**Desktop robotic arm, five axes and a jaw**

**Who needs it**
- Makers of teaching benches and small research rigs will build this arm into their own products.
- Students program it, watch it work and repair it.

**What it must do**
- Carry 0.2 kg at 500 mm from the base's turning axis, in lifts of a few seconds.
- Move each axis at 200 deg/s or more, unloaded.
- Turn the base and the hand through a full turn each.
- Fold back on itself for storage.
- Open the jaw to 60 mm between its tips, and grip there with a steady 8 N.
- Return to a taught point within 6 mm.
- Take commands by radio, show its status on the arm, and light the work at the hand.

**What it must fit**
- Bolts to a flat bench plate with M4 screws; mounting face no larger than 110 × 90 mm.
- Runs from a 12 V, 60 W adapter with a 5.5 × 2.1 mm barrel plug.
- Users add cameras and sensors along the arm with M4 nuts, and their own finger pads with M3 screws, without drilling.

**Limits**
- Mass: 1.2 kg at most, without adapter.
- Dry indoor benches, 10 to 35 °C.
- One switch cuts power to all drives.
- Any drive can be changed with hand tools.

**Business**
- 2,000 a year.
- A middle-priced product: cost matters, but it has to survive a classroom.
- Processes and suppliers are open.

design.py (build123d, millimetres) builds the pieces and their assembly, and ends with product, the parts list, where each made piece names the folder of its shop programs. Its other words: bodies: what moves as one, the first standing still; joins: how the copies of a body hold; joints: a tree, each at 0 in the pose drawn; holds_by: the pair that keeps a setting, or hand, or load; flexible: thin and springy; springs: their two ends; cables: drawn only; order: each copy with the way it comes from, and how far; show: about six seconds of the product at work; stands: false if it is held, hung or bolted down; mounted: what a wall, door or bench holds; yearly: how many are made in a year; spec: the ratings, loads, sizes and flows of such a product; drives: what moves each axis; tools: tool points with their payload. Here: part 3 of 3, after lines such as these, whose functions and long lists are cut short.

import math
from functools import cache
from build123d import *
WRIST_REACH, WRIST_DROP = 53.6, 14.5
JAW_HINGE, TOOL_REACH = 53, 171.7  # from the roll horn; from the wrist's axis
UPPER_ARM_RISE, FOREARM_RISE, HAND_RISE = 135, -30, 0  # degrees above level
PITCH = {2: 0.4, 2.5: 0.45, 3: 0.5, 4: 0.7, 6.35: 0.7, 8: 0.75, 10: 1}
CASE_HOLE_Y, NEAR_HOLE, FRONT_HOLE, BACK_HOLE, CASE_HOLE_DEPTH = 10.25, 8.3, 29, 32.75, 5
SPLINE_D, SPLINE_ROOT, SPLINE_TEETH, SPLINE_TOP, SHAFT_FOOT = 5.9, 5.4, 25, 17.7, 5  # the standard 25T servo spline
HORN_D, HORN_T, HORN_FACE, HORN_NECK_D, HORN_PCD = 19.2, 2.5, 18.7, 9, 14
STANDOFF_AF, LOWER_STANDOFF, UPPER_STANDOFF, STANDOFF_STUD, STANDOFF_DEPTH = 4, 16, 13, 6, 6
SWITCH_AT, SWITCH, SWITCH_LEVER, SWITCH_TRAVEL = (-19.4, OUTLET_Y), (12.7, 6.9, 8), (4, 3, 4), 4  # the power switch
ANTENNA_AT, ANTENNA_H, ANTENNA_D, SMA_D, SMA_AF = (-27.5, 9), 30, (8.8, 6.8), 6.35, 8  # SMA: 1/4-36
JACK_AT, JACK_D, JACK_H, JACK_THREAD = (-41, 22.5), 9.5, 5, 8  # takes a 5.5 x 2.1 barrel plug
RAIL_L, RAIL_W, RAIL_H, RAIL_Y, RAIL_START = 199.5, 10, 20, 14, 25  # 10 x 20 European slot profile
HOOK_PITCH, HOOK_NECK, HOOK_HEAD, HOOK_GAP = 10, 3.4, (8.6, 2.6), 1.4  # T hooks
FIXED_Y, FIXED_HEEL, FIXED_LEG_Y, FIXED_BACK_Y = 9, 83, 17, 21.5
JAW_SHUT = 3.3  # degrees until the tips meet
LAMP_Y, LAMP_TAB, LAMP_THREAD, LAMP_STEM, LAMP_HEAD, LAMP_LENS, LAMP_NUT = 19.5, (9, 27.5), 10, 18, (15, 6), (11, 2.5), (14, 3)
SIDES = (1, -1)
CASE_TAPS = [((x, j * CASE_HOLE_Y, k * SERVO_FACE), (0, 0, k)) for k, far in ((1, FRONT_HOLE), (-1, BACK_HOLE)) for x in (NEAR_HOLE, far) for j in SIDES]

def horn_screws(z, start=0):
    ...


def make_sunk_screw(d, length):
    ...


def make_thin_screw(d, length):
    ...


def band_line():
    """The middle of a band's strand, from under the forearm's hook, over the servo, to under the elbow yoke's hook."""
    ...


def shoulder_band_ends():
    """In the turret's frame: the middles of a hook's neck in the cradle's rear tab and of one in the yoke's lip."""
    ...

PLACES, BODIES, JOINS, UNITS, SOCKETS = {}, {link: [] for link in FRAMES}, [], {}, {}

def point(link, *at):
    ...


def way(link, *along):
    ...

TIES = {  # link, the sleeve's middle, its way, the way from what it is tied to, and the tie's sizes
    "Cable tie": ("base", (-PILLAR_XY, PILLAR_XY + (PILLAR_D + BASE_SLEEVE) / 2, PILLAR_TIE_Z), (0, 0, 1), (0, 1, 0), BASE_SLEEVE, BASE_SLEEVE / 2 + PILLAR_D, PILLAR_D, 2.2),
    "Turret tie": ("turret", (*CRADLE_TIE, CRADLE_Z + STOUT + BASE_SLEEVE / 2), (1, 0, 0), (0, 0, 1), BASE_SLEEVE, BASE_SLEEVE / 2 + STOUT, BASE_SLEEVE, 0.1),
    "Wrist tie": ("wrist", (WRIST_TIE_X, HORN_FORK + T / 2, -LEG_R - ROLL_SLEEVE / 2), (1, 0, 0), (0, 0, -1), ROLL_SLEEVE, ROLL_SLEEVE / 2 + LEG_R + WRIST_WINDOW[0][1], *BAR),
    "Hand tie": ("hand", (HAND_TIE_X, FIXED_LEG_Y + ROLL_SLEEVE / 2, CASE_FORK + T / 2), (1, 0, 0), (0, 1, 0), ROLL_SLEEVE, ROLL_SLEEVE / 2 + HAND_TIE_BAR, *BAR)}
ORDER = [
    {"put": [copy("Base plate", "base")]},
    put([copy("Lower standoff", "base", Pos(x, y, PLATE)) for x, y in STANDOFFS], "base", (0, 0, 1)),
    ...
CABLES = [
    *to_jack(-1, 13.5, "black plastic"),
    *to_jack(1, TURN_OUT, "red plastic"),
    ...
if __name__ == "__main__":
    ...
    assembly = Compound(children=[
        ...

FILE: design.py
        *[place * make_sunk_screw(2, 6) for place in PLACES["Sunk screw M2x6"]],  # Sunk screw M2x6
        *[place * make_sunk_screw(2.5, 8) for place in PLACES["Sunk screw M2.5x8"]],  # Sunk screw M2.5x8
        *[place * make_thin_screw(2, 8) for place in PLACES["Thin screw M2x8"]],  # Thin screw M2x8
        *[place * make_thin_screw(3, 15) for place in PLACES["Thin screw M3x15"]],  # Thin screw M3x15
        *[place * make_thin_screw(4, 10) for place in PLACES["Thin screw M4x10"]],  # Thin screw M4x10
    ])


def tapped(d, spots, depth):
    return [{"male": False, "d": d, "pitch": PITCH[d], "from": list(at), "to": [a - depth * o for a, o in zip(at, out)]} for at, out in spots]


def thread(d, z0, z1, male=True):
    return [{"male": male, "d": d, "pitch": PITCH[d], "from": [0, 0, z0], "to": [0, 0, z1]}]


def made(name, material="aluminium 5052-H32", finish="#46484e anodised aluminium", **more):
    return {name: {"folder": name.lower().replace(" ", "_"), "material": material, "finish": finish, **more}}


def bought(name, material, finish, grams, threads=()):
    return {"bought": name, "material": material, "finish": finish, "grams": grams, **({"threads": list(threads)} if threads else {})}


def servo_pieces(kind, name, material, grams):
    return {f"{kind} case": bought(name, material, "#1c1c1d plastic", grams - 3, tapped(2, CASE_TAPS, CASE_HOLE_DEPTH)),
            f"{kind} output": bought(name, "steel", "bright steel", 3, thread(3, SPLINE_TOP, SPLINE_TOP - 7, False))}


def hinge(name, on, moves, axis, limits):
    return {"name": name, "type": "hinge", "on": on, "moves": moves, "at": point(moves, 0, 0, 0), "axis": way(moves, *axis), "range": limits}


def bands(n, j):
    """The elbow's and the shoulder's band on side j, from hook to hook."""
    near, *_, far = [point("forearm", c[0], j * HOOK_PITCH / 2, c[1]) for c in band_line()]
    foot, head = [point("turret", end.X, j * y, end.Z) for end, y in zip(shoulder_band_ends(), (HOOK_PITCH / 2, RAIL_Y))]
    return [{"copy": f"Elbow band-{n}", "from": ["forearm", near], "to": ["upper arm", far]}, {"copy": f"Shoulder band-{n}", "from": ["turret", foot], "to": ["upper arm", head]}]


RATED, STALL = 0.98, 2.94  # N m of one main servo


def drive(joint, *units, rated=RATED, peak=STALL, speed=240):
    """Where two servos drive one axis, their torques add up."""
    by = UNITS[units[0]][:2]
    return {"joint": joint, "by": by, "rated": rated * len(units), "peak": peak * len(units), "speed": speed, "brake": False}


DRIVES = [drive("base", "base"), drive("shoulder", "right", "left"), drive("elbow", "elbow"), drive("wrist", "wrist"), drive("roll", "roll"),
          drive("jaw", "jaw", rated=0.65, peak=1.96, speed=636)]
TOOL, PAYLOAD = point("hand", TOOL_REACH - WRIST_REACH, FIXED_Y, 0), 0.2
BLACK, WHITE, BEARING = "blackened steel", "#e8e6df plastic", "thrust ball bearing 51105, 25 x 42 x 11"
SLIDE_SWITCH = "slide switch SPDT, 12.7 x 6.9, 4 mm travel, lever 4"
FOLDED, WRIST_UP = UPPER_ARM_RISE - FOREARM_RISE, HAND_RISE - FOREARM_RISE

product = {
    "name": "Desktop bus-servo arm, five axes and a jaw",
    "yearly": 2000,
    "pieces": {
        **made("Base plate"), **made("Middle deck"), **made("Display strap"), **made("Upper deck"), **made("Cradle"),
        **made("Shoulder yoke"), **made("Elbow yoke"), **made("Forearm bracket"), **made("Wrist yoke"),
        **made("Roll bracket"), **made("Hand cover"), **made("Fixed jaw"), **made("Moving jaw"),
        **made("Rail", "aluminium 6063-T6", "#35363a anodised aluminium"),
        **made("Pillar", "aluminium 6061-T6", "aluminium"), **made("Hub", "aluminium 6061-T6", "aluminium"),
        **made("Clamp cap", "aluminium 6061-T6", "#1e1e20 anodised aluminium"), **made("Clamp saddle", "aluminium 6061-T6", "#1e1e20 anodised aluminium"),
        **made("Main board", "FR4", "black plastic"),
        **servo_pieces("Metal servo", "bus servo ST3235, 12 V, 2.7 A, 2.94 N m, gears 1:345, 12-bit magnetic encoder", "aluminium", 70.5),
        **servo_pieces("Roll servo", "bus servo ST3215, 12 V, 2.7 A, 2.94 N m, gears 1:345, 12-bit magnetic encoder", "PA6-GF30", 55),
        **servo_pieces("Jaw servo", "bus servo ST3215-HS, 12 V, 2.4 A, 1.96 N m, 106 rpm, 12-bit magnetic encoder", "PA6-GF30", 55),
        "Horn": bought("round servo horn, 25T spline, 4 x M3 on 14", "aluminium", "aluminium", 1.8, tapped(3, horn_screws(HORN_FACE), HORN_T)),
        "Idler disc": bought("servo idler disc, bore 6, 4 x M3 on 14", "aluminium", "aluminium", 1.7, tapped(3, horn_screws(HORN_FACE), HORN_T)),
        "Housing washer": bought(BEARING, "bearing steel 100Cr6", "ground steel", 22.2),
        "Ball cage": bought(BEARING, "bearing steel 100Cr6", "bright steel", 15),
        "Shaft washer": bought(BEARING, "bearing steel 100Cr6", "ground steel", 22.8),
        "Shim": bought("shim ring 25 x 35 x 0.2, steel, DIN 988", "steel", "bright steel", 0.7),
        "Lower standoff": bought("hexagon standoff M2.5 x 16, female-female, 4 across flats, brass", "brass", "brass", 1.4,
                                 thread(2.5, 0, STANDOFF_DEPTH, False) + thread(2.5, LOWER_STANDOFF, LOWER_STANDOFF - STANDOFF_DEPTH, False)),
        "Upper standoff": bought("male-female hexagon standoff M2.5 x 13 + 6, 4 across flats, brass", "brass", "brass", 1.5,
                                 thread(2.5, 0, -STANDOFF_STUD) + thread(2.5, UPPER_STANDOFF, UPPER_STANDOFF - STANDOFF_DEPTH, False)),
        "Tube": bought("carbon fibre tube 15 x 13, cut to 69.4, chamfered, two holes 2.1 in line", "carbon fibre", "#38383a plastic", 4.8),
        "Spring pin": bought("slotted spring pin ISO 8752 2 x 5", "spring steel", BLACK, 0.08),
        **{band: {**bought("flat elastic band 3 x 1, 35 long when flat", "rubber NR", "#303033 rubber", 0.2), "flexible": True} for band in ("Elbow band", "Shoulder band")},
        "Lead clip": bought("self-adhesive flat cable clip, 10 wide inside", "PA6", "black plastic", 0.1),
        **{piece: {**bought("nylon tie 2.5 wide, cut off at its head", "PA6", "black plastic", 0.15), "flexible": True} for piece in TIES},
        "Switch body": bought(SLIDE_SWITCH, "zinc steel", "blackened steel", 1.5),
        "Switch lever": bought(SLIDE_SWITCH, "acetal (POM)", "black plastic", 0.3),
        "Tall header": bought("40-way host socket, two rows on 2.54, 13.5 high", "PBT", "black plastic", 4.8),
        "Low header": bought("40-way host socket, two rows on 2.54, 8.5 high", "PBT", "black plastic", 3.2),
        "Motor driver": bought("motor driver chip TB6612FNG, SSOP-24", "bakelite", "black plastic", 0.14),
        "Heat sink": bought("finned heat sink 22 x 9 x 7, with thermal adhesive", "aluminium", "aluminium", 2),
        "Bus socket": bought("shrouded header, 3 ways, 2.5 mm pitch", "PA6", WHITE, 0.3),
        "Pair socket": bought("shrouded header, 2 ways, 2.5 mm pitch", "PA6", WHITE, 0.2),
        "Display socket": bought("shrouded header, 4 ways, 2 mm pitch", "PA6", WHITE, 0.3),
        "Inlet socket": bought("shrouded header, side entry, 4 ways, 2.5 mm pitch, 3 A a contact", "PA6", WHITE, 0.4),
        "Lamp socket": bought("inline crimp housing, 2 ways, 2.5 mm pitch, with an adhesive pad", "PA6", "black plastic", 0.3),
        "Inlet plug": bought("keyed crimp plug, 4 ways, 2.5 mm pitch, 3 A a contact", "PA6", WHITE, 0.4),
        "Bus plug": bought("keyed crimp plug, 3 ways, 2.5 mm pitch", "PA6", WHITE, 0.3),
        "Pair plug": bought("keyed crimp plug, 2 ways, 2.5 mm pitch", "PA6", WHITE, 0.2),
        "Display plug": bought("keyed crimp plug, 4 ways, 2 mm pitch", "PA6", WHITE, 0.2),
        "Display": bought("OLED display module 0.91 inch, 128 x 32, I2C, 3.3 V", "glass", "#1b1f3a plastic", 2.2),
        "Display port": bought("OLED display module 0.91 inch, 128 x 32, I2C, 3.3 V", "PA6", WHITE, 0.3),
        "Power socket": bought("DC barrel socket, panel 5.5 x 2.1, M8, 12 V 5 A", "brass", "black plastic", 3, thread(JACK_THREAD, 0, -7)),
        "Power socket nut": bought("thin panel nut M8x0.75, hexagon 10, 2 thick, brass", "brass", "nickel", 0.69, thread(JACK_THREAD, 0, 2, False)),
        "Antenna socket": bought("SMA bulkhead socket on a U.FL pigtail", "brass", "brass", 2.8, thread(SMA_D, 0, 9)),
        "Antenna nut": bought("SMA panel nut 1/4-36", "brass", "brass", 0.5, thread(SMA_D, 0, 2.5, False)),
        "Antenna": bought("stub antenna 2.4 GHz, SMA", "TPE", "black plastic", 3, thread(SMA_D, 2.5, 9, False)),
        "Lamp": bought("LED lamp 12 V 1.5 W, M10 stem", "aluminium", "#1e1e20 anodised aluminium", 6, thread(LAMP_THREAD, 0, -LAMP_STEM)),
        "Lamp lens": bought("LED lamp 12 V 1.5 W, M10 stem", "PC", "#e4e28c plastic", 0.3),
        "Lamp nut": bought("thin panel nut M10x1, hexagon 14, 3 thick, brass", "brass", "nickel", 2.51, thread(LAMP_THREAD, 0, LAMP_NUT[1], False)),
        "Warning label": bought("printed adhesive label 26 x 20: keep hands from under the arm, hold it up before switching off", "PC", "#e8c21c plastic", 0.12),
        **{f"Cap screw {size}": {"bought": f"ISO4762 {size}", "finish": BLACK} for size in ("M2x6", "M3x5", "M3x6", "M3x8", "M3x20")},
        "Button screw M2.5x6": {"bought": "ISO7380 M2.5x6", "finish": BLACK},
        "Sunk screw M2.5x8": {"bought": "ISO10642 M2.5x8", "finish": BLACK},
        "Sunk screw M2x6": bought("countersunk socket screw M2 x 6, head 3.8", "steel", BLACK, 0.15, thread(2, -0.9, -6)),
        "Thin screw M2x8": bought("thin head socket screw M2 x 8, head 4 x 0.9", "steel", BLACK, 0.25, thread(2, 0, -8)),
        "Thin screw M3x15": bought("thin head socket screw M3 x 15, head 6 x 1.3", "steel", BLACK, 0.9, thread(3, 0, -15)),
        "Thin screw M4x10": bought("thin head socket screw M4 x 10, head 10 x 1.5", "steel", BLACK, 1.7, thread(4, 0, -10)),
    },
    "bodies": BODIES,
    "joins": [*JOINS, ["Hub-1", "Shaft washer-1", "glue"],  # a slip fit with retaining compound, once the shim is chosen
              ["Warning label-1", UNITS["base"][0], "glue"], ["Lamp lens-1", "Lamp-1", "glue"], ["Lamp socket-1", "Jaw servo case-1", "glue"], *[[f"Clamp saddle-{n}", "Tube-1", "clamp"] for n in (1, 2)]],
    "joints": [
        hinge("base", "base", "turret", (0, 0, 1), [-180, 180]),
        hinge("shoulder", "turret", "upper arm", (0, -1, 0), [-UPPER_ARM_RISE, 180 - UPPER_ARM_RISE]),
        hinge("elbow", "upper arm", "forearm", (0, -1, 0), [FOLDED - 180, FOLDED + 45]),
        hinge("wrist", "forearm", "wrist", (0, -1, 0), [-90 - WRIST_UP, 90 - WRIST_UP]),
        hinge("roll", "wrist", "hand", (1, 0, 0), [-180, 180]),
        hinge("jaw", "hand", "jaw", (0, 0, -1), [-JAW_SHUT, 135 - JAW_SHUT]),
        {"name": "power", "type": "slide", "on": "base", "moves": "switch", "at": point("switch", 0, 0, SWITCH[2]), "axis": way("switch", 1, 0, 0),
         "range": [0, SWITCH_TRAVEL], "holds_by": ["Switch body-1", "Switch lever-1"]},
    ],
    "drives": DRIVES,
    "tools": [{"on": "Fixed jaw-1", "at": TOOL, "payload_kg": PAYLOAD}],
    # The bands help the servos lift; they pull over the servos' noses, not straight from hook to hook
    "springs": [spring for n, j in enumerate(SIDES, 1) for spring in bands(n, j)],
    "cables": CABLES,
    "order": ORDER,
    "show": [
        {"move": {"base": -45, "shoulder": -45, "elbow": 60, "wrist": -45, "jaw": 70}, "seconds": 1.2},
        {"move": {"shoulder": -85, "elbow": 55, "wrist": -60}, "seconds": 0.9},
        {"move": {"jaw": 10}, "seconds": 0.4},
        {"move": {"base": 10, "shoulder": -40, "elbow": 95, "wrist": -45, "roll": 90}, "seconds": 1.1},
        {"move": {"base": 65, "shoulder": -85, "elbow": 55, "wrist": -60}, "seconds": 1.1},
        {"move": {"jaw": 70}, "seconds": 0.4},
        {"move": {"base": 0, "shoulder": 0, "elbow": 0, "wrist": 0, "roll": 0, "jaw": 0}, "seconds": 1.3},
    ],
    "stands": False,
    "mounted": ["Base plate-1"],
    "spec": {"grams": 1021, "volts": 12, "watts": 60,
             "loads": [{"on": "Fixed jaw-1", "newtons": 9.81 * PAYLOAD, "way": [0, 0, -1], "at": TOOL},
                       *[{"joint": d["joint"], "newton_metres": d["peak"]} for d in DRIVES]]},  # a hand's push gets no further than a servo's stall
}
